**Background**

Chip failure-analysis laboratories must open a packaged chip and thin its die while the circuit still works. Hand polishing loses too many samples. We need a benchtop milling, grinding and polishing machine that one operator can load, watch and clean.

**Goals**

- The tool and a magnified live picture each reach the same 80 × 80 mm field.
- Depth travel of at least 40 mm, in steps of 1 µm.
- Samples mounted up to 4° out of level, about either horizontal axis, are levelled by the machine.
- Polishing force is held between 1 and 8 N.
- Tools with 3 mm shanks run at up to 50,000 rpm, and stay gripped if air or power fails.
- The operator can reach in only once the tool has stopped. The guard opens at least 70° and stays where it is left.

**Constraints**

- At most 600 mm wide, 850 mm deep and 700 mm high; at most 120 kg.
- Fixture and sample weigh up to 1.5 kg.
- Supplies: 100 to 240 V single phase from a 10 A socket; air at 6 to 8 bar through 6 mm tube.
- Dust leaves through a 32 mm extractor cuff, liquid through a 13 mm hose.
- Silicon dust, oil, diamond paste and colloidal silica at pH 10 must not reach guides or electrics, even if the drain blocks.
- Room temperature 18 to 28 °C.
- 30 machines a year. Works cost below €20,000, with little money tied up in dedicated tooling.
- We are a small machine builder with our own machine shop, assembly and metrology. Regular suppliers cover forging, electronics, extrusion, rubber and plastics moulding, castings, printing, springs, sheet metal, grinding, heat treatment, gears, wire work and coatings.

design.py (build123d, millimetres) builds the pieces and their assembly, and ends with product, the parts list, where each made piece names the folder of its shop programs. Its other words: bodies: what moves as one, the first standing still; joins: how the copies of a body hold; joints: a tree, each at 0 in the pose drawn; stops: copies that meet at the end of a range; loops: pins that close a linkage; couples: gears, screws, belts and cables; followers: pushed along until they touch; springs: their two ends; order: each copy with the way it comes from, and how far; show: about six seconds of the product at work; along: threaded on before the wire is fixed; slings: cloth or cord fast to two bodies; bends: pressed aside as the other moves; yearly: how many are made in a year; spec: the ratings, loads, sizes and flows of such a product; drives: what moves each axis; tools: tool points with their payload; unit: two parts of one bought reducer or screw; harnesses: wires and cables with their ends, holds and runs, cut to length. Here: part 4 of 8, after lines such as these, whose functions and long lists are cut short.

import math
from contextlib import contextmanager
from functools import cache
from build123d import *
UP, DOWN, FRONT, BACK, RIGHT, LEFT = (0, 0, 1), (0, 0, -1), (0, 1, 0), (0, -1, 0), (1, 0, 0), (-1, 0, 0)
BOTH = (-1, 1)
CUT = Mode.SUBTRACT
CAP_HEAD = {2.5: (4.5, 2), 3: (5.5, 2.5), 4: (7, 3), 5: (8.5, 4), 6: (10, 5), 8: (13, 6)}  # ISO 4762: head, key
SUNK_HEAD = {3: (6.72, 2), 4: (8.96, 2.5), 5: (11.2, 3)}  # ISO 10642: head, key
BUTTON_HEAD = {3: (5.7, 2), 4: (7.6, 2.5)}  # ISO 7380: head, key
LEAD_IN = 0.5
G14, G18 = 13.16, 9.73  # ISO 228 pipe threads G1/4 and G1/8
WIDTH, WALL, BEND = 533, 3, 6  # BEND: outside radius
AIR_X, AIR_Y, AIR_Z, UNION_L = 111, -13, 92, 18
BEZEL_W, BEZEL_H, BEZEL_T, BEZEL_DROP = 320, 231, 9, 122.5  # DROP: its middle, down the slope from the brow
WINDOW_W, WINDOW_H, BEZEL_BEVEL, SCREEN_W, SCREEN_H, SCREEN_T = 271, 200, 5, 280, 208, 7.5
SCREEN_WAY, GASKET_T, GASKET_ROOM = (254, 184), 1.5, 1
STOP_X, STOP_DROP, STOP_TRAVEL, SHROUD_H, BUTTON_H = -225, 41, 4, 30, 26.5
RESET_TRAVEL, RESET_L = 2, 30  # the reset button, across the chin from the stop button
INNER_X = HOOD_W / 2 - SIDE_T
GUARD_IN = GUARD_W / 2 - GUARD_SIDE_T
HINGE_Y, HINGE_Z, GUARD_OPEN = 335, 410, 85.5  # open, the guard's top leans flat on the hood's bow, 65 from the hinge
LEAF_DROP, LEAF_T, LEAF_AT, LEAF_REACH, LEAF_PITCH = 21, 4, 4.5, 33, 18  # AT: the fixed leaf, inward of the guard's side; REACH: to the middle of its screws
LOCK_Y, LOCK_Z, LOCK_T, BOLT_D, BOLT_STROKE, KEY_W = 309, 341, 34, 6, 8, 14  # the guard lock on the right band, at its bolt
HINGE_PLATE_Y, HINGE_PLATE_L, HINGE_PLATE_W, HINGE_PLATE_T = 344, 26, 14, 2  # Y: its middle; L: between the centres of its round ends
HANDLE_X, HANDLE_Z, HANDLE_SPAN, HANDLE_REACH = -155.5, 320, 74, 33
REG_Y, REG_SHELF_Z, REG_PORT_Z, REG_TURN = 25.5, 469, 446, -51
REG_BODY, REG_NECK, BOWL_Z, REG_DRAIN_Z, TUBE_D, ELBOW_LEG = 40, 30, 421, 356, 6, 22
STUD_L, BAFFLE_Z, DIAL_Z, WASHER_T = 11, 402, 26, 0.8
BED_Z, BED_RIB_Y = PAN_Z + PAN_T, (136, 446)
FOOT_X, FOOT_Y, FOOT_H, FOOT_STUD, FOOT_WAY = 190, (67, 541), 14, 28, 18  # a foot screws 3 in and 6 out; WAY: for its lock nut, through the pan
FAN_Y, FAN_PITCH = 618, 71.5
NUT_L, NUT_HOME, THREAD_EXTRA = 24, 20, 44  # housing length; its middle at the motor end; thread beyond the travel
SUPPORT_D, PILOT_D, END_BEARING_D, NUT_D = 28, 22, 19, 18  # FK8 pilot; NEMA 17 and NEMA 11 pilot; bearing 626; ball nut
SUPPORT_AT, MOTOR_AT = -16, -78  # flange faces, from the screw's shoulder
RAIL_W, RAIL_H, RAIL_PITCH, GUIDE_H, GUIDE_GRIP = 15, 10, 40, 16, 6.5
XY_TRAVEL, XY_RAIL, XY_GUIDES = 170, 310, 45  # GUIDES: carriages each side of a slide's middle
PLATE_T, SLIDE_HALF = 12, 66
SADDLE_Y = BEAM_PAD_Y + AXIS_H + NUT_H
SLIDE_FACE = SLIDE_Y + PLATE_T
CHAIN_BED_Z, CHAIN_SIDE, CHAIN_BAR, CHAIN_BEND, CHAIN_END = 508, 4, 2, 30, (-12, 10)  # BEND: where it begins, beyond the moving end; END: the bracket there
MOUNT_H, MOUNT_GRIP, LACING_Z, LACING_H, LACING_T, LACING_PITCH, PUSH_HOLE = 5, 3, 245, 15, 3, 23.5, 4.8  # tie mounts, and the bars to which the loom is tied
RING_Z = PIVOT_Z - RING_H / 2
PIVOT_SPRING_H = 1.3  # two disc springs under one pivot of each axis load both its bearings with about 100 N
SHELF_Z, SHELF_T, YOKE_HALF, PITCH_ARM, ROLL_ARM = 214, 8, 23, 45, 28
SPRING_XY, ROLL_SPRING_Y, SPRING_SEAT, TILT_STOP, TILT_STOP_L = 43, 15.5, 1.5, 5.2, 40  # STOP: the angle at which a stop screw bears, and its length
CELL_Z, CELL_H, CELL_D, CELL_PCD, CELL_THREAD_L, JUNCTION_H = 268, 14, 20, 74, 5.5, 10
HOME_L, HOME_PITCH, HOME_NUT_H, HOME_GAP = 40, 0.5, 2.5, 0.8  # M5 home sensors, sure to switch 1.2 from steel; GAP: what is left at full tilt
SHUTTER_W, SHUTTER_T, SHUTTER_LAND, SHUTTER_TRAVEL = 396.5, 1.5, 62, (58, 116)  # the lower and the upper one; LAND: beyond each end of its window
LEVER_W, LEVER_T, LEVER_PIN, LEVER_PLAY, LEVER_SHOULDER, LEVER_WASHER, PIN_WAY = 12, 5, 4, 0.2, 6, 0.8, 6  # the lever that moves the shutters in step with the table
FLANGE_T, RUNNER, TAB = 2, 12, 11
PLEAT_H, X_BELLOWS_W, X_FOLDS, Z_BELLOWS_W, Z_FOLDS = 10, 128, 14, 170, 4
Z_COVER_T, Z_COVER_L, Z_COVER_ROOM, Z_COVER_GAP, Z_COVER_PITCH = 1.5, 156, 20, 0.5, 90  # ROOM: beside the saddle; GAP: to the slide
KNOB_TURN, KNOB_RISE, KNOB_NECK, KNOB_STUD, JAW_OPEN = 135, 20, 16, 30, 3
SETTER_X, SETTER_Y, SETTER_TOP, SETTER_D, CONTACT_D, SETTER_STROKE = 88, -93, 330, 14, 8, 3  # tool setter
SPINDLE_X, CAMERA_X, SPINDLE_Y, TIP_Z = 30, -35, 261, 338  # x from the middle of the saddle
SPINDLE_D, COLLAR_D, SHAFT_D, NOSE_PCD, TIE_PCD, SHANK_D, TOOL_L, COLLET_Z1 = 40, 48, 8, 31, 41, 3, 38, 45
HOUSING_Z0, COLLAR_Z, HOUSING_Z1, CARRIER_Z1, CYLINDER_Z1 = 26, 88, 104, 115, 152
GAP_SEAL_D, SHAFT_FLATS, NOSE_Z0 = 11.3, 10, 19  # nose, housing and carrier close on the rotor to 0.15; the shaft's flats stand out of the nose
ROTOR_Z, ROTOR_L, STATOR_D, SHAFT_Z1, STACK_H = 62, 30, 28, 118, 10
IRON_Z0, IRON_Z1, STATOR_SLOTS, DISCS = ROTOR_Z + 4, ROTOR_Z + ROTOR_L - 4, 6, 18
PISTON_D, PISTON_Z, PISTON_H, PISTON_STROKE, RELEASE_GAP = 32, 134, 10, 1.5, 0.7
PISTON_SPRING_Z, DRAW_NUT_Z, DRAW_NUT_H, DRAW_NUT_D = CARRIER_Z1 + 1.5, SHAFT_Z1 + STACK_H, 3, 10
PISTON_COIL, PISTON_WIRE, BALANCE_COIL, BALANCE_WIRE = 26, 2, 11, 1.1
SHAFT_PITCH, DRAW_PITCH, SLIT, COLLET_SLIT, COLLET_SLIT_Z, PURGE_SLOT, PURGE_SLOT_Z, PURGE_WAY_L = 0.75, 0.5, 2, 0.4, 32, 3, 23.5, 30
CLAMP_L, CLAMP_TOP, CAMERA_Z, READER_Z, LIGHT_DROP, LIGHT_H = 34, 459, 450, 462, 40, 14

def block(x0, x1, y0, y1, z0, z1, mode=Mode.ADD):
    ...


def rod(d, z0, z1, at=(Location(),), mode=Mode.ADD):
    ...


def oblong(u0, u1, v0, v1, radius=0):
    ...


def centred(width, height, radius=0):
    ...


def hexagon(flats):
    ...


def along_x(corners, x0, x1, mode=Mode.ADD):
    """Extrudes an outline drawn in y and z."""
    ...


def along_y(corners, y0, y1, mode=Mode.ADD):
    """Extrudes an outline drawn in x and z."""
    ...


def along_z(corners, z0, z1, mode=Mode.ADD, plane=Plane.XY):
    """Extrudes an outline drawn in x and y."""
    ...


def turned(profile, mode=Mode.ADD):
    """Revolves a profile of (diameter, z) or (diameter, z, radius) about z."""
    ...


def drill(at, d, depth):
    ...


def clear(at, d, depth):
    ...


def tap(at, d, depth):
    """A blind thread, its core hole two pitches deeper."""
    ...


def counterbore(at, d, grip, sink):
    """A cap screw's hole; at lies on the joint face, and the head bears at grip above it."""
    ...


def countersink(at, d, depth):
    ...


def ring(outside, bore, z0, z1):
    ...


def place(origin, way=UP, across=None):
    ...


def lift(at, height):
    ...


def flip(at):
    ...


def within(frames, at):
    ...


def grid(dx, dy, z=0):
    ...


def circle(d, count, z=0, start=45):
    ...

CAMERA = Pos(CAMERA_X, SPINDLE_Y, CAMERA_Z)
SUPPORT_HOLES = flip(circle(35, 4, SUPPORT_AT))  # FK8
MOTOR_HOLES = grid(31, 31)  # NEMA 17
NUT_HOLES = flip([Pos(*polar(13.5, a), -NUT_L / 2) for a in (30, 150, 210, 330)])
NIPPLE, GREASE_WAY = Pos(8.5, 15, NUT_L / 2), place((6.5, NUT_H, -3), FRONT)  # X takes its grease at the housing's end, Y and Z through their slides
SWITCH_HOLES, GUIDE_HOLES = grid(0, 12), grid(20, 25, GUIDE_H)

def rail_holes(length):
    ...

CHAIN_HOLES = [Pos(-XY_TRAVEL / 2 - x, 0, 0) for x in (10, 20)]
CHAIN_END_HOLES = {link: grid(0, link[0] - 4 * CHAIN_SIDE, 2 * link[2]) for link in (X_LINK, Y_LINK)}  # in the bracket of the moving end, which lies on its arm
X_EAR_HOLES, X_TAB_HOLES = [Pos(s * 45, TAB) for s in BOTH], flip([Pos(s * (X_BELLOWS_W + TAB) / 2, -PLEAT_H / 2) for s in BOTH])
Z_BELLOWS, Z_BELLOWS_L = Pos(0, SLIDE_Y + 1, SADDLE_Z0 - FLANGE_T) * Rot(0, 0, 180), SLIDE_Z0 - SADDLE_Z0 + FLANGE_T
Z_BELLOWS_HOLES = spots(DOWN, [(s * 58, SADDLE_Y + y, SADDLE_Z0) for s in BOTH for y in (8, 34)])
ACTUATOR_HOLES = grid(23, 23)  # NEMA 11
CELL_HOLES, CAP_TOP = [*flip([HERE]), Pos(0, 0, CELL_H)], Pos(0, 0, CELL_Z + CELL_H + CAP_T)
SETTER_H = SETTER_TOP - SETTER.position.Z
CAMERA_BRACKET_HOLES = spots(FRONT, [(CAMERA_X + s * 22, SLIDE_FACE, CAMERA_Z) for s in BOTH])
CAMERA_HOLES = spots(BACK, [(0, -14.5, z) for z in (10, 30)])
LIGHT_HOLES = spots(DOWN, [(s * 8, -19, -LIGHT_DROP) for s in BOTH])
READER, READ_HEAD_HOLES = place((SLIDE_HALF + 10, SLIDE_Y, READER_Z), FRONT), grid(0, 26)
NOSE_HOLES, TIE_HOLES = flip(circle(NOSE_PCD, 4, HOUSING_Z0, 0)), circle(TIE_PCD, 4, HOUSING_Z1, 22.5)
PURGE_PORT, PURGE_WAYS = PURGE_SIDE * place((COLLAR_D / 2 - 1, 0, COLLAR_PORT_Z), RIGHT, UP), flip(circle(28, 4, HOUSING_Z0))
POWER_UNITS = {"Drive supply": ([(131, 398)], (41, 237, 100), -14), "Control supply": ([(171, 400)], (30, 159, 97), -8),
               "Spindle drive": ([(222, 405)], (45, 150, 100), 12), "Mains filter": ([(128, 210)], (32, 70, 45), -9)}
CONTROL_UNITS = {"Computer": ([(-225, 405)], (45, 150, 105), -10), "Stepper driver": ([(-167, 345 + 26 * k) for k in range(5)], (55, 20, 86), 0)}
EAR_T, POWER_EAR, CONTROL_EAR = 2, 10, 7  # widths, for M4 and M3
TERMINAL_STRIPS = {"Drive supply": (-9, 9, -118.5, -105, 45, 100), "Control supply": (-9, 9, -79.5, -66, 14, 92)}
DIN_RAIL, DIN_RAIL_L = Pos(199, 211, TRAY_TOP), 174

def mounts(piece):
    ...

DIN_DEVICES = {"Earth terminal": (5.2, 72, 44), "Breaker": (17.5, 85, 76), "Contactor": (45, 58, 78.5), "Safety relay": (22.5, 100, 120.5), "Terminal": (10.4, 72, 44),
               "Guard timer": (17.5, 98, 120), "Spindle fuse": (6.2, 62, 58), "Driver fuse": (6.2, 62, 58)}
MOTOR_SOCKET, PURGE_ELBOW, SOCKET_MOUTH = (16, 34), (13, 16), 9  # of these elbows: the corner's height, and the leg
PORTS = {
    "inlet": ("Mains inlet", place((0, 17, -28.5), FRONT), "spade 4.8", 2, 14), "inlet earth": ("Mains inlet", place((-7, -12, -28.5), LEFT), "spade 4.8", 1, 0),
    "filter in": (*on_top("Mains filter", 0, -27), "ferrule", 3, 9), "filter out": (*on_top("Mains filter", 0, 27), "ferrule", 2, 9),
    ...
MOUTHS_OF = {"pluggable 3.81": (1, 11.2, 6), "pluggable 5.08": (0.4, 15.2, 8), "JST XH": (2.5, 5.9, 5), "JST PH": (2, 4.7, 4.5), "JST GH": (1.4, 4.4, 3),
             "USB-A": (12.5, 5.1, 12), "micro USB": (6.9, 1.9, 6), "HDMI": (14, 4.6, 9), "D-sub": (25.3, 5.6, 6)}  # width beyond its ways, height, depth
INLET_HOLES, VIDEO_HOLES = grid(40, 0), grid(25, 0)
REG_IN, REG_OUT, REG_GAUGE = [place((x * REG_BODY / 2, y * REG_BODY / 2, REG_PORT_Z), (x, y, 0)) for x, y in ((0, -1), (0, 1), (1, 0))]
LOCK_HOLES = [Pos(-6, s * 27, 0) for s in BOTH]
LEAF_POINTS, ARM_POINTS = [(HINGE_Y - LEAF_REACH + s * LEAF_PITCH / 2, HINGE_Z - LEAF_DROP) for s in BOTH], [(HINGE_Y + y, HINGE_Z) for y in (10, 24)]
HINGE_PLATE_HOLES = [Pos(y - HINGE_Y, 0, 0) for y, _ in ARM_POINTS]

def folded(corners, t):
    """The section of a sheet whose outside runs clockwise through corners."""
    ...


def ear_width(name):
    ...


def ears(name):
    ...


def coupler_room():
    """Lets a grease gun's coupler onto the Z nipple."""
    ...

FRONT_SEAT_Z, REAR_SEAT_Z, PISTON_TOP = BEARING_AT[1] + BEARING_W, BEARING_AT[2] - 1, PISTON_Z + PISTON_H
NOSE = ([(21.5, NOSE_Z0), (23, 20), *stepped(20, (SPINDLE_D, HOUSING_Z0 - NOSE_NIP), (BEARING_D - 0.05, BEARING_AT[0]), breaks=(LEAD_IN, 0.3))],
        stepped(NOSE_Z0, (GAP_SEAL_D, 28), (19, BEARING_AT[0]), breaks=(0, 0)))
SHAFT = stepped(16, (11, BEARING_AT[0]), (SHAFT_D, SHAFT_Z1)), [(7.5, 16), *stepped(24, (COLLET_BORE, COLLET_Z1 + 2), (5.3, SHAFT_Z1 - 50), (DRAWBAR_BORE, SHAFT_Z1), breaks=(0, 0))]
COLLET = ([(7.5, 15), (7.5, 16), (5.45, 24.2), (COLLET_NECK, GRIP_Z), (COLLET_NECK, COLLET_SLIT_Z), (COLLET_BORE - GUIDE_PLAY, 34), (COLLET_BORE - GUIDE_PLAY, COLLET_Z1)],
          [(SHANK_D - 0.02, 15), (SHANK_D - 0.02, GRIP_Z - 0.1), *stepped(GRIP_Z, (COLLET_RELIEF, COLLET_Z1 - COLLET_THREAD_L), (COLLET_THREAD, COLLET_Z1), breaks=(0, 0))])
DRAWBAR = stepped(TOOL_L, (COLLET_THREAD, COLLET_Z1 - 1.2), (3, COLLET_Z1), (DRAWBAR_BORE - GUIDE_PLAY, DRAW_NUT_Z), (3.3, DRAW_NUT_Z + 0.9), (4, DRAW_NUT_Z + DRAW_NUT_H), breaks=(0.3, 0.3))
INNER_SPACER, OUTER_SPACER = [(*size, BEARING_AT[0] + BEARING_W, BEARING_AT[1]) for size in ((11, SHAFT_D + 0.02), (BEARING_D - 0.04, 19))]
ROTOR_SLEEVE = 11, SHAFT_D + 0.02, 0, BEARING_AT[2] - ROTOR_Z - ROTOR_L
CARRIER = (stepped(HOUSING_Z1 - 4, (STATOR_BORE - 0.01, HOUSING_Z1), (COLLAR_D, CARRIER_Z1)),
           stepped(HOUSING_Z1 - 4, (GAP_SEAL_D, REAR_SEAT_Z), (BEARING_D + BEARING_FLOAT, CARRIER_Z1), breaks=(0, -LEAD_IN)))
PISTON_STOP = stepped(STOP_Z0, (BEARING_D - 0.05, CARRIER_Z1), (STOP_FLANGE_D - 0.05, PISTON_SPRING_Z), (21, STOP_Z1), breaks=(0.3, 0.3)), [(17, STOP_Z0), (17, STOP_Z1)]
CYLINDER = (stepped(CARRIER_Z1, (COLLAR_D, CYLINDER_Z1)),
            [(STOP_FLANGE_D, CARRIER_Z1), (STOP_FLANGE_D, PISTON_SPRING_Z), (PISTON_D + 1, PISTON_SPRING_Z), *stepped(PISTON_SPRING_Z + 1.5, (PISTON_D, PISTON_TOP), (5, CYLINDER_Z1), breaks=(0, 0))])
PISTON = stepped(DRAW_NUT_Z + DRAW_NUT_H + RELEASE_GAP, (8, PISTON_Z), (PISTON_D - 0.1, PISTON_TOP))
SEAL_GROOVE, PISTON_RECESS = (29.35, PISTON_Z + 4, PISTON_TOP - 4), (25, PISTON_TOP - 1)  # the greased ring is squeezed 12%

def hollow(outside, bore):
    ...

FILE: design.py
def make_spindle_nose():
    """Its spigot is ground to suit the measured bearings, so that the screws nip their outer rings before the flange seats; four slots lead the purge air to its gap round the shaft."""
    with BuildPart() as nose:
        hollow(*NOSE)
        countersink(lift(NOSE_HOLES, 6), 3, 6)
        with BuildSketch(Plane.XY.offset(PURGE_SLOT_Z)):
            for way in PURGE_WAYS[:2]:
                SlotCenterPoint((0, 0), tuple(way.position)[:2], PURGE_SLOT)
        extrude(amount=10, mode=CUT)
    return nose.part


def make_spindle_shaft():
    """Bearings, spacer, sleeves and the rotor's steel hub slide on, and the nut draws them all against the head with 1.5 kN.
    That carries 1.4 N m against the motor's 0.09, and the motor's torque tightens the nut."""
    with BuildPart() as shaft:
        hollow(*SHAFT)
        for s in BOTH:
            block(s * SHAFT_FLATS / 2, s * SHAFT_FLATS, -SHAFT_D, SHAFT_D, 0, NOSE_Z0, CUT)  # a spanner holds it here
    return shaft.part


def make_collet():
    """Four jaws on thin necks, drawn as the taper closes them on the shank; necks and tail stand 0.15 clear of it."""
    with BuildPart() as collet:
        hollow(*COLLET)
        for x, y in ((4, COLLET_SLIT / 2), (COLLET_SLIT / 2, 4)):
            block(-x, x, -y, y, 0, COLLET_SLIT_Z, CUT)
    return collet.part


def make_drawbar():
    return make_turned([(0, TOOL_L), *DRAWBAR, (0, DRAW_NUT_Z + DRAW_NUT_H)])


def make_drawbar_nut():
    """M4 x 0.5, run down on the drawbar's shoulder; the disc springs bear on it."""
    with BuildPart() as nut:
        add(ring(DRAW_NUT_D, 4, 0, DRAW_NUT_H))
        Box(8, DRAW_NUT_D, 2 * DRAW_NUT_H, mode=Mode.INTERSECT)  # spanner flats
    return nut.part


def make_inner_spacer():
    return ring(*INNER_SPACER)


def make_outer_spacer():
    return ring(*OUTER_SPACER)


def make_rotor_sleeve():
    """The assembled rotor is balanced on these two sleeves."""
    return ring(*ROTOR_SLEEVE)


def make_bearing_carrier():
    """The rear bearing slides in its ground seat, on the wave washer."""
    with BuildPart() as carrier:
        hollow(*CARRIER)
        clear(flip(TIE_HOLES), 3, CARRIER_Z1 - HOUSING_Z1)
    return carrier.part


def make_piston_stop():
    with BuildPart() as stop:
        hollow(*PISTON_STOP)
    return stop.part


def make_release_cylinder():
    """It shuts the spindle above, so that no air flows through the rear bearing; the spring's room breathes into the motor's, whose 0.3 bar cost the piston 24 N."""
    with BuildPart() as cylinder:
        hollow(*CYLINDER)
        clear(flip(TIE_HOLES), 3, CYLINDER_Z1 - HOUSING_Z1)
    return cylinder.part


def make_release_piston():
    d, floor = PISTON_RECESS
    with BuildPart() as piston:
        turned([(0, PISTON[0][1]), *PISTON, (d, PISTON_TOP), (d, floor), (0, floor)])
        add(ring(PISTON_D, *SEAL_GROOVE), mode=CUT)
    return piston.part


def make_piston_spring():
    return ring(PISTON_COIL, PISTON_COIL - 2 * PISTON_WIRE, 0, PISTON_Z - PISTON_SPRING_Z)

def make_camera_bracket():
    with BuildPart() as bracket:
        block(CAMERA_X - 28, CAMERA_X + 28, SLIDE_FACE, SPINDLE_Y - 14.5, CAMERA_Z - LIGHT_DROP, CAMERA_Z + 40)
        tap(within(CAMERA, LIGHT_HOLES) + mounts("Camera bracket"), 3, 8)
        clear(flip(CAMERA_BRACKET_HOLES), 4, 20)
        counterbore(within(CAMERA, CAMERA_HOLES), 3, 8.5, 10)
        coupler_room()
    return bracket.part


# ---------------------------------------------------------------- bought parts
def sockets(piece):
    """Adds a unit's sockets, tabs and the wire entries of its terminals."""
    for owner, at, kind, ways, pitch in PORTS.values():
        pins = [at * Pos((k - (ways - 1) / 2) * pitch, 0, 0) for k in range(ways)]
        if owner == piece and kind in MOUTHS_OF:
            extra, height, depth = MOUTHS_OF[kind]
            half = (ways * pitch + extra) / 2
            along_z(oblong(-half - 1, half + 1, -height / 2 - 1, height / 2 + 1), -depth - 2, 0, plane=Plane(at))
            along_z(oblong(-half, half, -height / 2, height / 2), -depth, 0, CUT, Plane(at))
        elif owner == piece and kind == "ferrule":
            drill(pins, 3.2, 8)
        elif owner == piece and ways:
            with Locations(*lift(pins, 3)):
                Box(4.8, 0.8, 6)


def tie_saddle():
    along_z(oblong(-4.5, 4.5, -7, 7, 1), 0, MOUNT_H)
    block(-2, 2, -7, 7, MOUNT_GRIP - 0.4, MOUNT_H - 1, CUT)


def make_tie_mount(adhesive=False):
    with BuildPart() as mount:
        tie_saddle()
        if adhesive:
            along_z(oblong(-9.5, 9.5, -9.5, 9.5, 2), 0, 1.5)
        else:
            rod(SUNK_HEAD[3][0], MOUNT_GRIP, MOUNT_H, mode=CUT)
            countersink([Pos(0, 0, MOUNT_GRIP)], 3, MOUNT_GRIP)
    return mount.part


def make_push_in_mount():
    """Its split arrow head snaps through a lacing bar."""
    stem, under = PUSH_HOLE - 0.1, -LACING_T - 0.1
    with BuildPart() as mount:
        tie_saddle()
        turned([(0, under - 3), (3, under - 3), (PUSH_HOLE + 0.8, under), (stem, under), (stem, 0), (0, 0)])
        block(-0.9, 0.9, -PUSH_HOLE, PUSH_HOLE, under - 3, 0, CUT)
    return mount.part


def make_earth_screw():
    """With its captive toothed washer."""
    with BuildPart() as screw:
        add(Pos(0, 0, 1.5) * make_cap_screw(4, 6))
        rod(8, 0, 1.5)
    return screw.part


def make_cap_screw(d, length):
    head, key = CAP_HEAD[d]
    with BuildPart() as screw:
        turned([(0, -length), (0.8 * d, -length), (d, 0.1 * d - length), (d, 0), (head, 0), (head, 0.9 * d), (head - 0.2 * d, d), (0, d)])
        along_z(hexagon(key), 0.45 * d, d, CUT)
    return screw.part


def make_tilt_stop_screw():
    """ISO 4017 M4, threaded up to its head."""
    with BuildPart() as screw:
        turned([(0, -TILT_STOP_L), (3.2, -TILT_STOP_L), (4, 0.4 - TILT_STOP_L), (4, 0), (0, 0)])
        along_z(hexagon(7), 0, 2.8)
    return screw.part


def make_sunk_screw(d, length):
    head, key = SUNK_HEAD[d]
    with BuildPart() as screw:
        turned([(0, -length), (0.8 * d, -length), (d, 0.1 * d - length), (d, (d - head) / 2), (head, 0), (0, 0)])
        along_z(hexagon(key), -0.4 * d, 0, CUT)
    return screw.part


def make_button_screw(d, length):
    head, key = BUTTON_HEAD[d]
    with BuildPart() as screw:
        turned([(0, -length), (0.8 * d, -length), (d, 0.1 * d - length), (d, 0), (head, 0), (head, 0.1 * d), (0.72 * head, 0.55 * d, 0.6 * d), (0, 0.55 * d)])
        along_z(hexagon(key), 0.2 * d, d, CUT)
    return screw.part


def make_nut(flats, bore, height):
    with BuildPart() as nut:
        along_z(hexagon(flats), 0, height)
        turned([(bore, 0), (1.2 * flats, 0), (1.2 * flats, height - flats / 20), (0.98 * flats, height), (bore, height)], Mode.INTERSECT)
    return nut.part


def make_pin(d, z0, z1):
    with BuildPart() as pin:
        rod(d, z0, z1)
        chamfer(pin.edges().filter_by(GeomType.CIRCLE), 0.4)
    return pin.part


def make_turned(profile):
    with BuildPart() as part:
        turned(profile)
    return part.part


def make_box(x, y, z0, z1, holes=(), d=0, radius=0):
    with BuildPart() as part:
        along_z(oblong(-x / 2, x / 2, -y / 2, y / 2, radius), z0, z1)
        if holes:
            rod(d, z0, z1, holes, CUT)
    return part.part


def make_o_ring(bore, cord):
    with BuildPart() as seal:
        Torus((bore + cord) / 2, cord / 2)
    return seal.part


def make_circlip():
    with BuildPart() as clip:
        add(ring(11, 5, 0, 0.7))
        block(0, 6, -2.05, 2.05, 0, 0.7, CUT)
    return clip.part


def make_standoff(length):
    with BuildPart() as standoff:
        along_z(hexagon(5.5), 0, length)
        rod(3, -5, 0)
        drill([Pos(0, 0, length)], 3, 6)
    return standoff.part


def make_foot():
    """Its origin lies in the bed's sole, and z points to the bench."""
    neck = BED_Z - FOOT_H
    with BuildPart() as foot:
        turned([(0, neck - FOOT_STUD), (8, neck - FOOT_STUD), (8, neck + 4), (30, neck + 4), (40, neck + 8), (40, BED_Z, 2), (0, BED_Z)])
        along_z(hexagon(13), neck, neck + 4)
    return foot.part


def rail_section(play):
    w, n, h = RAIL_W / 2 + play, 6.3 + play, RAIL_H + play
    half = [(w, 0), (w, 4.5), (n, 5.8), (n, 6.8), (w, 8), (w, h - 0.5), (w - 0.5, h)]
    return half + [(-u, v) for u, v in half[::-1]]


def make_rail(length):
    with BuildPart() as rail:
        along_x(rail_section(0), -length / 2, length / 2)
        drill(lift(rail_holes(length), RAIL_H), 3.5, RAIL_H)
        drill(lift(rail_holes(length), RAIL_H), 6, 4.5)
    return rail.part


def make_guide_block():
    with BuildPart() as guide:
        block(-13.35, 13.35, -16, 16, 4, GUIDE_H)
        along_x(oblong(-15.5, 15.5, 4, GUIDE_H - 0.6, 1.5), -18.5, 18.5)  # return caps
        along_x(oblong(-14, 14, 4.3, GUIDE_H - 1, 1), -20, 20)  # wipers
        rod(3, 0, 1, [place((s * 20, t * 11, 10), (s, 0, 0)) for s in BOTH for t in BOTH])
        drill([place((s * 20, 0, 12.8), (s, 0, 0)) for s in BOTH], 1.6, 5)  # grease holes
        along_x(rail_section(0.05), -21, 21, CUT)
        drill(GUIDE_HOLES, 3, 4)
    return guide.part


def make_ball_screw(travel):
    end = travel + THREAD_EXTRA
    return make_turned([(0, -44), (6, -44), (6, -35), (8, -35), (8, 0), (10, 0), (10, end), (6, end), (6, end + 6), (5, end + 6), (5, end + 6.75), (6, end + 6.75), (6, end + 9), (0, end + 9)])


def make_ball_nut():
    with BuildPart() as nut:
        rod(35, -NUT_L / 2 - 5, -NUT_L / 2)
        Box(35, 22, 2 * NUT_L, mode=Mode.INTERSECT)
        z = GREASE_WAY.position.Z
        turned([(0, -NUT_L / 2), (NUT_D, -NUT_L / 2), (NUT_D, z - 1.5), (NUT_D - 2, z - 1.5), (NUT_D - 2, z + 1.5), (NUT_D, z + 1.5), (NUT_D, NUT_L / 2 - 1), (0, NUT_L / 2 - 1)])
        drill([place((0, NUT_D / 2, z), FRONT)], 2.5, NUT_D / 2)  # grease hole
        rod(10.1, -NUT_L, NUT_L, mode=CUT)
        clear(flip(NUT_HOLES), 4, 5)
    return nut.part


def make_fixed_support():
    with BuildPart() as support:
        rod(43, SUPPORT_AT - 9, SUPPORT_AT)
        Box(35, 35, 60, mode=Mode.INTERSECT)
        rod(28, SUPPORT_AT, -2)
        rod(12.1, -30, 0, mode=CUT)
        clear(flip(SUPPORT_HOLES), 3, 9)
    return support.part


def make_coupling():
    waves = [(d, -45.5 - 1.2 * k) for k, d in enumerate([14, 18] * 3 + [14])]
    with BuildPart() as coupling:
        turned([(6, -35.5), (20, -35.5), (20, -45.5), *waves, (20, -52.7), (20, -63.5), (5, -63.5), (5, -52.7), (12, -52.7), (12, -45.5), (6, -45.5)])
        for z in (-39.5, -59.5):  # each hub is slit, with a clamp screw across the slit
            head = place((6.3, 3, z), FRONT)
            block(0, 10, -0.4, 0.4, z - 4, z + 4, CUT)
            rod(5, 0, 8, [head], CUT)
            rod(2.5, -8, 0, [head])
            rod(CAP_HEAD[2.5][0], 0, 2.5, [head])
            along_z(hexagon(CAP_HEAD[2.5][1]), 1, 2.5, CUT, Plane(head))
    return coupling.part


def motor_section(side, cut):
    a, b = side / 2, side / 2 - cut
    return [(a, b), (b, a), (-b, a), (-a, b), (-a, -b), (-b, -a), (b, -a), (a, -b)]


def make_axis_motor():
    with BuildPart() as motor:
        along_z(motor_section(42.3, 4.5), -40, 0)
        along_z(motor_section(38, 6), -56, -40)  # encoder
        rod(22, 0, 2)
        rod(5.1, -8, 2, mode=CUT)
        drill(MOTOR_HOLES, 3, 4.5)
        sockets("Axis motor")
    return motor.part


def make_tilt_actuator():
    with BuildPart() as actuator:
        along_z(motor_section(28.2, 2), -45, 0)
        rod(22, 0, 2)
        rod(14, 0, 26)
        rod(5.05, -10, 26, mode=CUT)
        drill(ACTUATOR_HOLES, 2.5, 4.5)
        sockets("Tilt actuator")
    return actuator.part


def make_tilt_rod():
    return make_turned([(0, 0), (5, 0), (5, RING_Z - SHELF_Z, 2.4), (0, RING_Z - SHELF_Z)])


GREASE_NIPPLE_D = 6  # thread, major diameter
GREASE_NIPPLE_DEEP = 5.5  # length of the thread
GREASE_NIPPLE_AF = 7  # hexagon, across flats
GREASE_NIPPLE_BODY = 3  # height of the hexagon
GREASE_NIPPLE_ANGLE = 0  # the head's lean from the thread's axis
GREASE_NIPPLE_Z = 3  # height at which the head's axis leaves the thread's
GREASE_NIPPLE_OUT = 0  # along the head's axis to its foot
GREASE_NIPPLE_HEAD = 6.5  # diameter of the head's bead, which the coupler grips


def make_grease_nipple_nipple():
    lean = math.radians(GREASE_NIPPLE_ANGLE)
    along = (math.sin(lean), 0, math.cos(lean))
    with BuildPart() as nipple:
        Cylinder(GREASE_NIPPLE_D / 2, GREASE_NIPPLE_DEEP, align=(Align.CENTER, Align.CENTER, Align.MAX))
        chamfer(nipple.edges().group_by(Axis.Z)[0], 0.6)
        with BuildSketch():
            RegularPolygon(GREASE_NIPPLE_AF / 2, 6, major_radius=False, rotation=30)  # a flat faces +x
        extrude(amount=GREASE_NIPPLE_BODY)
        with BuildSketch(Plane(origin=(0, 0, GREASE_NIPPLE_Z), x_dir=(along[2], 0, -along[0]), z_dir=(0, -1, 0))):  # half the head
            f = GREASE_NIPPLE_OUT
            Polygon((0, 0), (3, 0), (3, f), (2.45, f + 1.4), (2.45, f + 2.8), (GREASE_NIPPLE_HEAD / 2, f + 3.8), (GREASE_NIPPLE_HEAD / 2, f + 4.9), (1.6, f + 7.5), (0, f + 7.5), align=None)
        revolve(axis=Axis((0, 0, GREASE_NIPPLE_Z), along))
        with Locations(Plane(origin=(0, 0, GREASE_NIPPLE_Z), x_dir=(along[2], 0, -along[0]), z_dir=along).offset(GREASE_NIPPLE_OUT + 7.5)):
            Cylinder(1, 1, mode=Mode.SUBTRACT)
            with Locations((0, 0, -0.9)):
                Sphere(0.9)  # the ball that closes it
        with Locations((0, 0, -GREASE_NIPPLE_DEEP)):
            Cylinder(1.25, GREASE_NIPPLE_DEEP + GREASE_NIPPLE_Z, align=(Align.CENTER, Align.CENTER, Align.MIN), mode=Mode.SUBTRACT)
    return nipple.part


def make_gallery_plug():
    with BuildPart() as plug:
        turned([(0, -6.5), (4.8, -6.5), (6, -5.9), (6, 0), (10, 0), (10, 3, 0.5), (0, 3)])
        along_z(hexagon(3), 0, 3, CUT)
    return plug.part


def make_buffer():
    return make_turned([(0, -6), (3, -6), (3, 0), (8, 0), (7, 12, 1), (0, 12)])


def make_limit_switch():
    with BuildPart() as switch:
        block(-5, 5, -10, 10, 0, 7)
        countersink(lift(SWITCH_HOLES, 7), 3, 7)
    return switch.part


def make_read_head():
    with BuildPart() as head:
        along_z(centred(14, 36, 1), 0, PLATE_T)
        countersink(lift(READ_HEAD_HOLES, PLATE_T), 3, PLATE_T)
    return head.part


def make_pivot_bearing_outer():
    return make_turned([(8.3, 0), (12.6, 0), (13, 0.2), (13, 4), (15, 4), (15, 5), (8.3, 5)])


def make_shoulder_screw(length):
    with BuildPart() as screw:
        turned([(0, -8), (5, -8), (5, 0), (6, 0), (6, length), (8, length), (8, length + 3), (0, length + 3)])
        along_z(hexagon(3), length + 1, length + 3, CUT)
    return screw.part


def make_pivot_springs():
    """Rim to rim, so that they bear on the inner ring and the screw's head alone."""
    h, t = PIVOT_SPRING_H, 0.35
    return make_turned([(6.2, 0), (7, 0), (12.5, h / 2 - t), (12.5, h / 2 + t), (7, h), (6.2, h), (6.2, h - t), (11.7, h / 2), (6.2, t)])


def make_lever_screw():
    with BuildPart() as screw:
        turned([(0, -7), (3, -7), (3, -1.5), (2.2, -1.5), (2.2, 0), (LEVER_PIN, 0), (LEVER_PIN, LEVER_SHOULDER), (7, LEVER_SHOULDER), (7, LEVER_SHOULDER + 3), (0, LEVER_SHOULDER + 3)])
        along_z(hexagon(2), LEVER_SHOULDER + 1.5, LEVER_SHOULDER + 3, CUT)
    return screw.part


def make_shutter_pin(length):
    """Its ribbed head is pressed flush into the sheet."""
    return make_turned([(0, -length), (LEVER_PIN - 1, -length), (LEVER_PIN, LEAD_IN - length), (LEVER_PIN, -SHUTTER_T), (LEVER_PIN + 0.08, -SHUTTER_T), (LEVER_PIN + 0.08, 0), (0, 0)])


def make_spring_anchor():
    return make_turned([(0, -8), (4, -8), (4, 0), (7, 0), (7, 3), (4, 3), (4, 16), (6, 16), (6, 18), (0, 18)])


def make_load_cell():
    with BuildPart() as cell:
        turned([(0, 0), (CELL_D, 0), (CELL_D, CELL_H - 1.5), (CELL_D / 2, CELL_H - 1.5), (CELL_D / 2, CELL_H), (0, CELL_H)])
        drill(CELL_HOLES, 4, CELL_THREAD_L)
    return cell.part


def make_clamp_knob():
    with BuildPart() as knob:
        with BuildSketch(Plane.XY.offset(KNOB_NECK)) as star:
            Circle(12.5)
            with PolarLocations(15.5, 7):
                Circle(5, mode=CUT)
            fillet(star.vertices(), 1.2)
        extrude(amount=8)
        rod(10, 0, KNOB_NECK)
        rod(5, -KNOB_STUD, 0)
        rod(12, KNOB_NECK + 6, KNOB_NECK + 8, mode=CUT)
    return knob.part


def pleats(width, length, folds):
    """Coated fabric between two flanges."""
    pitch = (length - 2 * FLANGE_T) / (2 * folds)
    wall = 0.4 * math.hypot(pitch, PLEAT_H) / pitch
    creases = [((PLEAT_H - wall) * (k % 2) - PLEAT_H, FLANGE_T + k * pitch) for k in range(2 * folds + 1)]
    along_x(creases + [(y + wall, z) for y, z in creases[::-1]], -width / 2, width / 2)


def make_x_bellows(length):
    half = X_BELLOWS_W / 2
    with BuildPart() as bellows:
        pleats(X_BELLOWS_W, length, X_FOLDS)
        block(-half, half, -PLEAT_H, 1.5 * TAB, 0, FLANGE_T)
        block(-half - TAB, half + TAB, -PLEAT_H, 0, length - FLANGE_T, length)
        clear(flip(X_EAR_HOLES + lift(X_TAB_HOLES, -length)), 4, FLANGE_T)
    return bellows.part


def make_z_bellows():
    """Its foot plate closes the saddle from below; its upper flange is stuck under the slide."""
    half, depth = Z_BELLOWS_W / 2, Z_BELLOWS.position.Y - SADDLE_Y
    with BuildPart() as bellows:
        pleats(Z_BELLOWS_W, Z_BELLOWS_L, Z_FOLDS)
        block(-half, half, -PLEAT_H, depth - PLEAT_H - Z_COVER_T - 2 * Z_COVER_GAP, 0, FLANGE_T)
        block(-SLIDE_HALF, SLIDE_HALF, 0, depth, 0, FLANGE_T)
        block(-half, half, -PLEAT_H, 0, Z_BELLOWS_L - FLANGE_T, Z_BELLOWS_L)
        clear(within(Z_BELLOWS.inverse(), flip(Z_BELLOWS_HOLES)), 4, FLANGE_T)
    return bellows.part


def make_cable_chain(width, height, radius):
    """Its hinged links and the bracket of its fixed end are drawn as one"""
    bend, tall, inside, tail = CHAIN_BEND, 2 * radius + height, width / 2 - CHAIN_SIDE, -XY_TRAVEL / 2 - 26
    count = round(math.pi * radius / 20)
    links = [Pos(x, 0, z) for z, start in ((height / 2, -80), (tall - height / 2, 20)) for x in range(start, bend, 20)]
    links += [Pos(bend, 0, tall / 2) * Rot(0, 180 * (k + 0.5) / count, 0) * Pos(0, 0, radius) for k in range(count)]

    def loop(t):
        r = tall / 2 - t - 0.1
        return folded([(CHAIN_END[1], tall - t), (bend + tall / 2 - t, tall - t, r), (bend + tall / 2 - t, t, r), (tail, t)], height - 2 * t)

    with BuildPart() as chain:
        along_y(loop(0), -width / 2, width / 2)
        along_y(loop(CHAIN_BAR), -inside, inside, CUT)
        block(tail, tail + 22, -inside, inside, CHAIN_BAR, height, CUT)
        with Locations(*links):
            Box(11, 2 * inside, height + 2, mode=CUT)  # between the cross bars
        drill(within(links, [place((0, s * width / 2, 0), (0, s, 0)) for s in BOTH]), 0.4 * height, 0.8)  # link pins
        countersink(lift(CHAIN_HOLES, CHAIN_BAR), 3, CHAIN_BAR)
    return chain.part


def make_chain_end(width, height, radius):
    """The chain's own end bracket, hinged on its last link and screwed to the slide's arm."""
    with BuildPart() as end:
        block(*CHAIN_END, -width / 2, width / 2, 2 * radius, 2 * radius + height)
        block(*CHAIN_END, CHAIN_SIDE - width / 2, width / 2 - CHAIN_SIDE, 2 * radius + CHAIN_BAR, 2 * radius + height, CUT)
        countersink(lift(CHAIN_END_HOLES[width, height, radius], CHAIN_BAR), 3, CHAIN_BAR)
    return end.part


def stator_slots(mode):
    for k in range(STATOR_SLOTS):
        along_z([(7.6, -2.4, 0.5), (11, -4.2, 1.2), (11, 4.2, 1.2), (7.6, 2.4, 0.5)], IRON_Z0, IRON_Z1, mode, Plane(Rot(0, 0, 360 * k / STATOR_SLOTS)))


def make_spindle_stator():
    with BuildPart() as stator:
        add(ring(STATOR_D, 14, IRON_Z0, IRON_Z1))
        stator_slots(CUT)
        with PolarLocations(7, STATOR_SLOTS):
            block(-1, 1, -0.6, 0.6, IRON_Z0, IRON_Z1, CUT)
        rod(4, IRON_Z0, IRON_Z1, circle(STATOR_D, STATOR_SLOTS, start=180 / STATOR_SLOTS), CUT)  # flutes for the cooling air
    return stator.part


def make_spindle_winding():
    with BuildPart() as winding:
        stator_slots(Mode.ADD)
        for iron, end in ((IRON_Z0, ROTOR_Z), (IRON_Z1, ROTOR_Z + ROTOR_L)):
            turned([(14.6, iron), (23.4, iron), (23.4, end, 1.2), (14.6, end, 1.2)])
    return winding.part


def make_disc_springs():
    """Face to face and back to back in turn, as they stand under the drawbar's nut."""
    rise = STACK_H / DISCS
    gap = rise - 0.4

    def side(rim, root, first):
        return [corner for k in range(first, DISCS, 2) for corner in ((rim, k * rise - gap), (root, k * rise), (rim, k * rise + gap))]

    return make_turned([(5.2, 0), (10, 0), *side(10, 5.6, 1), (10, STACK_H), (5.2, STACK_H), *side(5.2, 9.6, 2)[::-1]])


def make_diamond_tool():
    return make_turned([(0, 0), (SHANK_D, 0, 0.2), (SHANK_D, 3), (2, 3), (2, 9), (SHANK_D, 12), (SHANK_D, TOOL_L - 0.4), (SHANK_D - 0.8, TOOL_L), (0, TOOL_L)])


def make_home_sensor():
    return make_turned([(0, -HOME_L), (4.2, -HOME_L), (4.2, 2 - HOME_L), (5, 2 - HOME_L), (5, -0.4), (4.2, 0), (0, 0)])


def make_tool_setter():
    top = SETTER_H - 2.5 - SETTER_STROKE
    return make_turned([(0, 8), (3, 8), (3, 0), (SETTER_D, 0), (SETTER_D, top - 6), (10, top - 4), (10, top, 1), (4.05, top), (4.05, top - 14), (0, top - 14)])


def make_setter_seal():
    """Stretched over the tool setter; its lip presses on the table cover all round the hole"""
    return make_turned([(SETTER_D - 0.4, 1.4), (15, 1.4), (18.6, -0.2), (19.6, -0.2), (19.6, 0.4), (16, 2), (20, 2), (18, 4.5), (SETTER_D - 0.4, 4.5)])


def make_setter_contact():
    return make_turned([(0, SETTER_H - 16), (4, SETTER_H - 16), (4, SETTER_H - 2.5), (CONTACT_D, SETTER_H - 2.5), (CONTACT_D, SETTER_H, 0.3), (0, SETTER_H)])


def make_camera():
    with BuildPart() as camera:
        along_z(oblong(-14.5, 14.5, -14.5, 14.5, 2), 0, 40)
        turned([(0, 0), (28, 0), (28, -52), (22, -52), (22, -49), (0, -49)])
        drill(CAMERA_HOLES, 3, 4.5)
        sockets("Camera")
    return camera.part


def make_ring_light():
    with BuildPart() as light:
        add(ring(50, 29, -LIGHT_DROP - LIGHT_H, -LIGHT_DROP))
        clear(flip(LIGHT_HOLES), 3, LIGHT_H)
    return light.part


def make_unit(name):
    """A cased electrical unit with ventilation slots and two mounting ears."""
    _, (x, y, z), _ = (POWER_UNITS | CONTROL_UNITS)[name]
    with BuildPart() as unit:
        along_z(oblong(-x / 2, x / 2, -y / 2, y / 2, 1.5), 0, z)
        with Locations((0, 0, z / 2)), GridLocations(x, 8, 2, max(int(y / 8) - 2, 1)):
            Box(2, 3, 0.6 * z, mode=CUT)
        with BuildSketch():
            SlotArc(Edge.make_line(*[ear.position for ear in ears(name)]), ear_width(name))
        extrude(amount=EAR_T, dir=UP)
        clear(lift(ears(name), EAR_T), 4 if name in POWER_UNITS else 3, EAR_T)
        sockets(name)
        if name in TERMINAL_STRIPS:
            block(*TERMINAL_STRIPS[name], CUT)
    return unit.part


def make_terminals(name):
    with BuildPart() as strip:
        block(*TERMINAL_STRIPS[name])
        sockets(name + " terminals")
    return strip.part


def make_din_rail():
    half = [(12.5, 1), (12.5, 7.5), (17.5, 7.5), (17.5, 6.5), (13.5, 6.5), (13.5, 0)]  # EN 60715 TH 35-7.5
    with BuildPart() as rail:
        along_y(half + [(-u, v) for u, v in half[::-1]], -DIN_RAIL_L / 2, DIN_RAIL_L / 2)
        clear(grid(0, DIN_RAIL_L - 12, 1), 4, 1)
    return rail.part


def make_din_device(name):
    width, length, height = DIN_DEVICES[name]
    half = [(17.5, 7.5), (17.5, 6.5), (17, 6.5), (17.5, 4), (length / 2, 4), (length / 2, 0.7 * height), (length / 4, 0.7 * height), (length / 4, height)]
    with BuildPart() as device:
        along_y(half + [(-u, v) for u, v in half[::-1]], -width / 2, width / 2)
        sockets(name)
        if name == "Breaker":
            along_y([(-4, height), (6, height), (9, height + 6, 1), (5, height + 7, 1)], -6, 6)  # toggle
    return device.part


def make_fan():
    with BuildPart() as fan:
        add(make_box(80, 80, 0, 25, grid(FAN_PITCH, FAN_PITCH), 4.5, 4))
        rod(76, 0, 25, mode=CUT)
        block(-39, 39, -2, 2, 22, 25)
        block(-2, 2, -39, 39, 22, 25)
        rod(32, 3, 25)
        with Locations(*[Rot(0, 0, 360 * k / 7) * Pos(25, 0, 12) * Rot(40, 0, 0) for k in range(7)]):
            Box(22, 16, 1)
        sockets("Fan")
    return fan.part


def make_touch_screen():
    with BuildPart() as screen:
        along_z(centred(SCREEN_W, SCREEN_H, 3.5), GASKET_ROOM, SCREEN_T)
        along_z(centred(250, 180, 3), -16, GASKET_ROOM)
        block(-124.2, 124.2, -91.2, 91.2, SCREEN_T - 1, BEZEL_T, CUT)
        sockets("Touch screen")
    return screen.part


def make_stop_switch():
    with BuildPart() as switch:
        turned([(0, -47), (22, -47), (22, 2), (29.5, 2), (29.5, 7), (12.1, 7), (12.1, 4), (16.1, 4), (16.1, 1 - STOP_TRAVEL), (0, 1 - STOP_TRAVEL)])
    return switch.part


def make_stop_contacts():
    with BuildPart() as contacts:
        block(-15, 15, -19, 19, -47, -12)
        rod(29, -12, -WALL)
        rod(22, -47, -WALL, mode=CUT)
        sockets("Stop contacts")
    return contacts.part


def make_stop_button():
    skirt, rim = 7 + STOP_TRAVEL + 0.5, BUTTON_H - 4.5
    with BuildPart() as button:
        turned([(0, 1), (16, 1), (16, 4), (12, 4), (12, skirt), (24, skirt), (28, rim - 0.5), (34, rim), (34, rim + 3), (20, BUTTON_H, 30), (0, BUTTON_H)])
        rod(1.2, rim - 1, BUTTON_H, circle(34.4, 44), CUT)
    return button.part


def make_stop_shroud():
    """A cup with four rounded horns."""
    def gap(half, floor, radius, tip):
        side = [(half, floor, radius), (half, SHROUD_H, tip), (40, SHROUD_H, 0), (40, 2 * SHROUD_H, 0)]
        return side + [(-u, v, r) for u, v, r in side[::-1]]

    with BuildPart() as shroud:
        turned([(22.3, 0), (63, 0, 3), (68, SHROUD_H + 1), (63, SHROUD_H + 1), (59, 2), (22.3, 2)])
        along_y(gap(19, 9, 12, 8), -40, 40, CUT)
        along_x(gap(10, 18, 7, 4), -40, 40, CUT)
    return shroud.part


def make_reset_switch():
    with BuildPart() as switch:
        turned([(0, -RESET_L), (22, -RESET_L), (22, 0), (25, 0), (25, 2, 1), (16.1, 2), (16.1, -4 - RESET_TRAVEL), (0, -4 - RESET_TRAVEL)])
        sockets("Reset switch")
    return switch.part


def make_data_socket():
    with BuildPart() as socket:
        turned([(0, -24), (22, -24), (22, 0), (30, 0), (30, 9, 2), (24, 9), (24, 7), (0, 7)])
        along_z(centred(15, 8, 1), 1, 7, CUT)
    return socket.part


def make_data_socket_shell():
    with BuildPart() as shell:
        along_z(centred(15, 8, 1), 1, 13)
        along_z(centred(12.6, 5.2), 3, 13, CUT)  # USB type A
        block(-5.5, 5.5, 0.2, 2, 3, 12)
    return shell.part


def make_mains_inlet():
    with BuildPart() as inlet:
        along_z([(15.5, -25.5, 2), (15.5, -12), (25, -4, 3), (25, 4, 3), (15.5, 12), (15.5, 25.5, 2), (-15.5, 25.5, 2), (-15.5, 12), (-25, 4, 3), (-25, -4, 3), (-15.5, -12), (-15.5, -25.5, 2)], 0, 3)
        along_z(oblong(-13.5, 13.5, -23.5, 23.5, 2), -26, 0)
        along_z([(-7, -16), (7, -16), (7, 8), (10, 8), (10, 17), (-10, 17), (-10, 8), (-7, 8)], -31, -26)
        along_z([(-12, -21.5), (12, -21.5), (12, -10), (7.5, -5.5), (-7.5, -5.5), (-12, -10)], -14, 3, CUT)  # C14
        for x, y in ((-7, -15.5), (0, -11.5), (7, -15.5)):
            block(x - 1, x + 1, y - 2, y + 2, -14, 0)
        block(-11, 11, -3, 5, 3, 4)  # fuse drawer
        along_y([(-9, 3), (-9, 4), (0, 4.5), (9, 7), (9, 3)], 9, 21)  # rocker
        countersink(lift(INLET_HOLES, 3), 3, 3)
        sockets("Mains inlet")
    return inlet.part


def make_video_socket():
    with BuildPart() as socket:
        add(make_box(31, 12.5, 0, 1, VIDEO_HOLES, 3.2, 1.5))
        along_z([(-7.6, -4, 2), (7.6, -4, 2), (8.8, 4, 2), (-8.8, 4, 2)], -12, 6)  # D-sub, shell E
    return socket.part


def make_handle():
    half = HANDLE_SPAN / 2
    with BuildPart() as handle:
        with BuildLine():
            FilletPolyline((-half, 0, 4), (-half, 0, HANDLE_REACH), (half, 0, HANDLE_REACH), (half, 0, 4), radius=9)
        with BuildSketch(Plane((-half, 0, 4))):
            Circle(4)
        sweep()
        drill(flip(grid(HANDLE_SPAN, 0, 4)), 4, 9)
    return handle.part


def make_hinge_leaf(side):
    """The fixed half of a friction hinge; z runs inward along the axis from the guard's side, x forward."""
    with BuildPart() as leaf:
        rod(10, LEAF_AT, 18)
        along_z([(u, side * v, r) for u, v, r in ((4, 0, 0), (4, LEAF_DROP + 5, 8), (-48, LEAF_DROP + 5, 2), (-48, LEAF_DROP - 5, 2), (-4, LEAF_DROP - 5, 2), (-4, 0, 0))], LEAF_AT, LEAF_AT + LEAF_T)
        rod(5.05, LEAF_AT, 18, mode=CUT)
        clear([Pos(y - HINGE_Y, side * LEAF_DROP, LEAF_AT + LEAF_T) for y, _ in LEAF_POINTS], 4, LEAF_T)
    return leaf.part


def make_hinge_arm():
    with BuildPart() as arm:
        along_z(oblong(-5, HINGE_PLATE_L + 3, -5, 5, 4.9), 0, LEAF_T)
        rod(5, LEAF_T, 18)
        countersink(lift(HINGE_PLATE_HOLES, LEAF_T), 3, LEAF_T)
    return arm.part


def make_guard_lock():
    """z runs inward from the band along the bolt, x forward and y down; the slot leaves the key room to swing."""
    key = INNER_X - GUARD_IN
    with BuildPart() as lock:
        along_z(oblong(-34, 11, -35, 35, 3), 0, LOCK_T)
        block(-KEY_W / 2 - 2, 11, -KEY_W / 2 - 1.5, KEY_W / 2 + 6, key - 1, key + LEAF_T + 1, CUT)
        rod(BOLT_D + 0.1, BOLT_STROKE, 4 * BOLT_STROKE, mode=CUT)
        clear(lift(LOCK_HOLES, LOCK_T), 4, LOCK_T)
    return lock.part


def make_guard_key():
    eye = LOCK_Y - HINGE_Y
    with BuildPart() as key:
        along_z(oblong(eye - KEY_W / 2, HINGE_PLATE_L + 4, -KEY_W / 2, KEY_W / 2, 6), 0, LEAF_T)
        drill([Pos(eye, 0, LEAF_T)], BOLT_D + 2, LEAF_T)
        countersink(lift(HINGE_PLATE_HOLES, LEAF_T), 3, LEAF_T)
    return key.part

def make_regulator_body():
    with BuildPart() as body:
        along_z(motor_section(REG_BODY, 3), REG_PORT_Z - 13, REG_PORT_Z + 10)
        turned([(0, BOWL_Z), (REG_BODY - 1, BOWL_Z), (REG_BODY - 1, REG_SHELF_Z - 2), (REG_NECK, REG_SHELF_Z - 2), (REG_NECK, REG_SHELF_Z + 6), (20, REG_SHELF_Z + 6), (20, REG_SHELF_Z + 26), (0, REG_SHELF_Z + 26)])
        turned([(12, BOWL_Z), (35, BOWL_Z), (35, BOWL_Z + 6), (12, BOWL_Z + 6)], CUT)
        rod(8, BOWL_Z - 8, BOWL_Z)
        drill([REG_IN, REG_OUT], G14, 9)
        drill([REG_GAUGE], G18, 8)
        drill([REG_IN], 5, REG_BODY)
        drill([REG_GAUGE], 2, REG_BODY / 2)
        drill(within([REG_IN, REG_OUT], grid(30, 0)), 3, 5)
        with Locations(*within([REG_IN, REG_OUT], grid(0, 18))):
            Box(22, 0.6, 1.2, mode=CUT)  # for the clips that join such units
    return body.part


def make_regulator_knob():
    z = REG_SHELF_Z + 6
    with BuildPart() as knob:
        turned([(0, z + 20), (20, z + 20), (20, z), (29.8, z), (29.8, z + 3), (28.5, z + 3), (28.5, z + 22), (25, z + 24), (25, z + 26), (27.5, z + 27), (27.5, z + 32, 1.5), (0, z + 32)])
        rod(1.2, z + 5, z + 23, circle(29.2, 30), CUT)
    return knob.part


def make_regulator_nut():
    with BuildPart() as nut:
        add(make_nut(34, REG_NECK, 5))
        add(ring(40, REG_NECK, 0, 1.5))
    return nut.part


def make_regulator_bowl():
    top, floor = BOWL_Z + 6, REG_DRAIN_Z + 8
    with BuildPart() as bowl:
        turned([(35, top), (35, BOWL_Z), (33, floor, 2), (16, floor), (16, REG_DRAIN_Z), (G18, REG_DRAIN_Z), (G18, floor + 3), (28, floor + 3, 3), (30, top)])
        rod(1.4, floor, floor + 7, circle(33.6, 40), CUT)
    return bowl.part


def make_filter_element():
    return make_turned([(0, BOWL_Z - 9), (8, BOWL_Z - 9), (8, BOWL_Z), (20, BOWL_Z), (20, BAFFLE_Z), (12, BAFFLE_Z), (12, BAFFLE_Z + 5), (0, BAFFLE_Z + 5)])


def make_filter_baffle():
    skirt = BAFFLE_Z - 18
    return make_turned([(0, BAFFLE_Z + 5), (12, BAFFLE_Z + 5), (12, BAFFLE_Z), (17, BAFFLE_Z), (17, BAFFLE_Z - 6), (24, BAFFLE_Z - 9), (24, skirt), (21, skirt), (21, BAFFLE_Z - 10), (0, BAFFLE_Z - 10)])


def make_gauge_dial():
    """Eleven long ticks and ten short ones over 270 degrees"""
    with BuildPart() as dial:
        rod(38, DIAL_Z, DIAL_Z + 0.8)
        rod(2, DIAL_Z, DIAL_Z + 3.4)
        for k in range(21):
            with Locations(Rot(0, 0, 13.5 * k - 45)):
                block(15 if k % 2 else 13, 17.5, -0.3, 0.3, DIAL_Z + 0.5, DIAL_Z + 0.8, CUT)
    return dial.part


def make_gauge_needle():
    with BuildPart() as needle:
        rod(4, DIAL_Z + 1.2, DIAL_Z + 3.4)
        along_z([(-5, -1), (15, -0.2), (15, 0.2), (-5, 1)], 1.6, 2, plane=Plane(Pos(0, 0, DIAL_Z) * Rot(0, 0, 225)))
        rod(2, DIAL_Z, DIAL_Z + 3.4, mode=CUT)
    return needle.part


def make_gauge_glass():
    return make_turned([(d, DIAL_Z + z, r) for d, z, r in ((0, 4.5, 0), (38, 4.5, 0), (38, 0, 0), (40, 0, 0), (40, 3, 0), (43, 3, 0), (43, 6, 0.8), (0, 6, 0))])


def make_gauge_stem():
    with BuildPart() as stem:
        rod(G18, -7, 0)
        block(-6, 6, -6, 6, 0, 7)
        rod(10, 7, 14)
    return stem.part


def make_fitting(thread, flats, tube, length, stud=7):
    """A straight push-in fitting, or the stud of an elbow."""
    with BuildPart() as fitting:
        rod(thread, -stud, 0)
        along_z(hexagon(flats), 0, min(length / 2, 9))
        rod(flats - 1.5, 0, length)
        rod(min(tube - 2, thread - 2.5), -stud, length, mode=CUT)
        drill([Pos(0, 0, length)], tube, min(length - 2, 14))
    return fitting.part


def make_bulkhead_union():
    with BuildPart() as union:
        turned([(TUBE_D, -UNION_L), (14, -UNION_L), (14, 0), (18, 0), (18, 7, 0.5), (10, 7), (10, 11), (12, 11), (12, 14, 0.5), (TUBE_D, 14), (TUBE_D, 2), (4, 2), (4, 12 - UNION_L), (TUBE_D, 12 - UNION_L)])
        rod(0.8, 0, 7, circle(18.2, 30), CUT)
    return union.part


def make_elbow_stud():
    with BuildPart() as stud:
        turned([(4, -7), (G14, -7), (G14, 0), (17, 0), (17, 2, 0.6), (10, 2), (10, STUD_L), (TUBE_D, STUD_L), (TUBE_D, STUD_L - 5), (4, STUD_L - 5)])
        add(Pos(0, 0, 2) * make_nut(12, 10, STUD_L - 4))
    return stud.part


def make_stud_elbow(thread, flats, tube, corner, leg):
    """An elbow that is screwed in along z, its mouth along +x."""
    mouth, bore = [place((0, 0, corner), RIGHT)], thread - 2.5
    with BuildPart() as elbow:
        turned([(0, -4), (thread, -4), (thread, 0), (flats - 1, 0), (flats - 1, corner + flats / 2, 3), (0, corner + flats / 2)])
        along_z(hexagon(flats), 0.5, 5)
        rod(flats - 2, 0, leg, mouth)
        rod(flats, leg / 2, leg - 1, mouth)
        rod(bore, -4, corner + bore / 2, mode=CUT)
        rod(bore - 0.3, 0, leg, mouth, CUT)
        rod(tube, leg / 2, leg, mouth, CUT)
    return elbow.part


def make_spindle_socket():
    """IEC 61076-2-111, M12; its insert is clipped in once the stator's leads are through and soldered."""
    corner, leg = MOTOR_SOCKET
    mouth = [place((leg, 0, corner), RIGHT)]
    with BuildPart() as socket:
        add(make_stud_elbow(8, 12, 5, corner, leg))
        rod(12, 8 - leg, 0, mouth)
        rod(9, 8 - leg, -SOCKET_MOUTH - 2, mouth, CUT)
        rod(8, -leg, 8 - leg, mouth, CUT)
        rod(8.5, 5, corner + 3, mode=CUT)
        drill(mouth, 10, SOCKET_MOUTH)
    return socket.part


def make_drain_fitting():
    with BuildPart() as fitting:
        add(make_fitting(G18, 13, TUBE_D, 24))
        rod(8, 20, 24, mode=CUT)  # takes the release collar
    return fitting.part
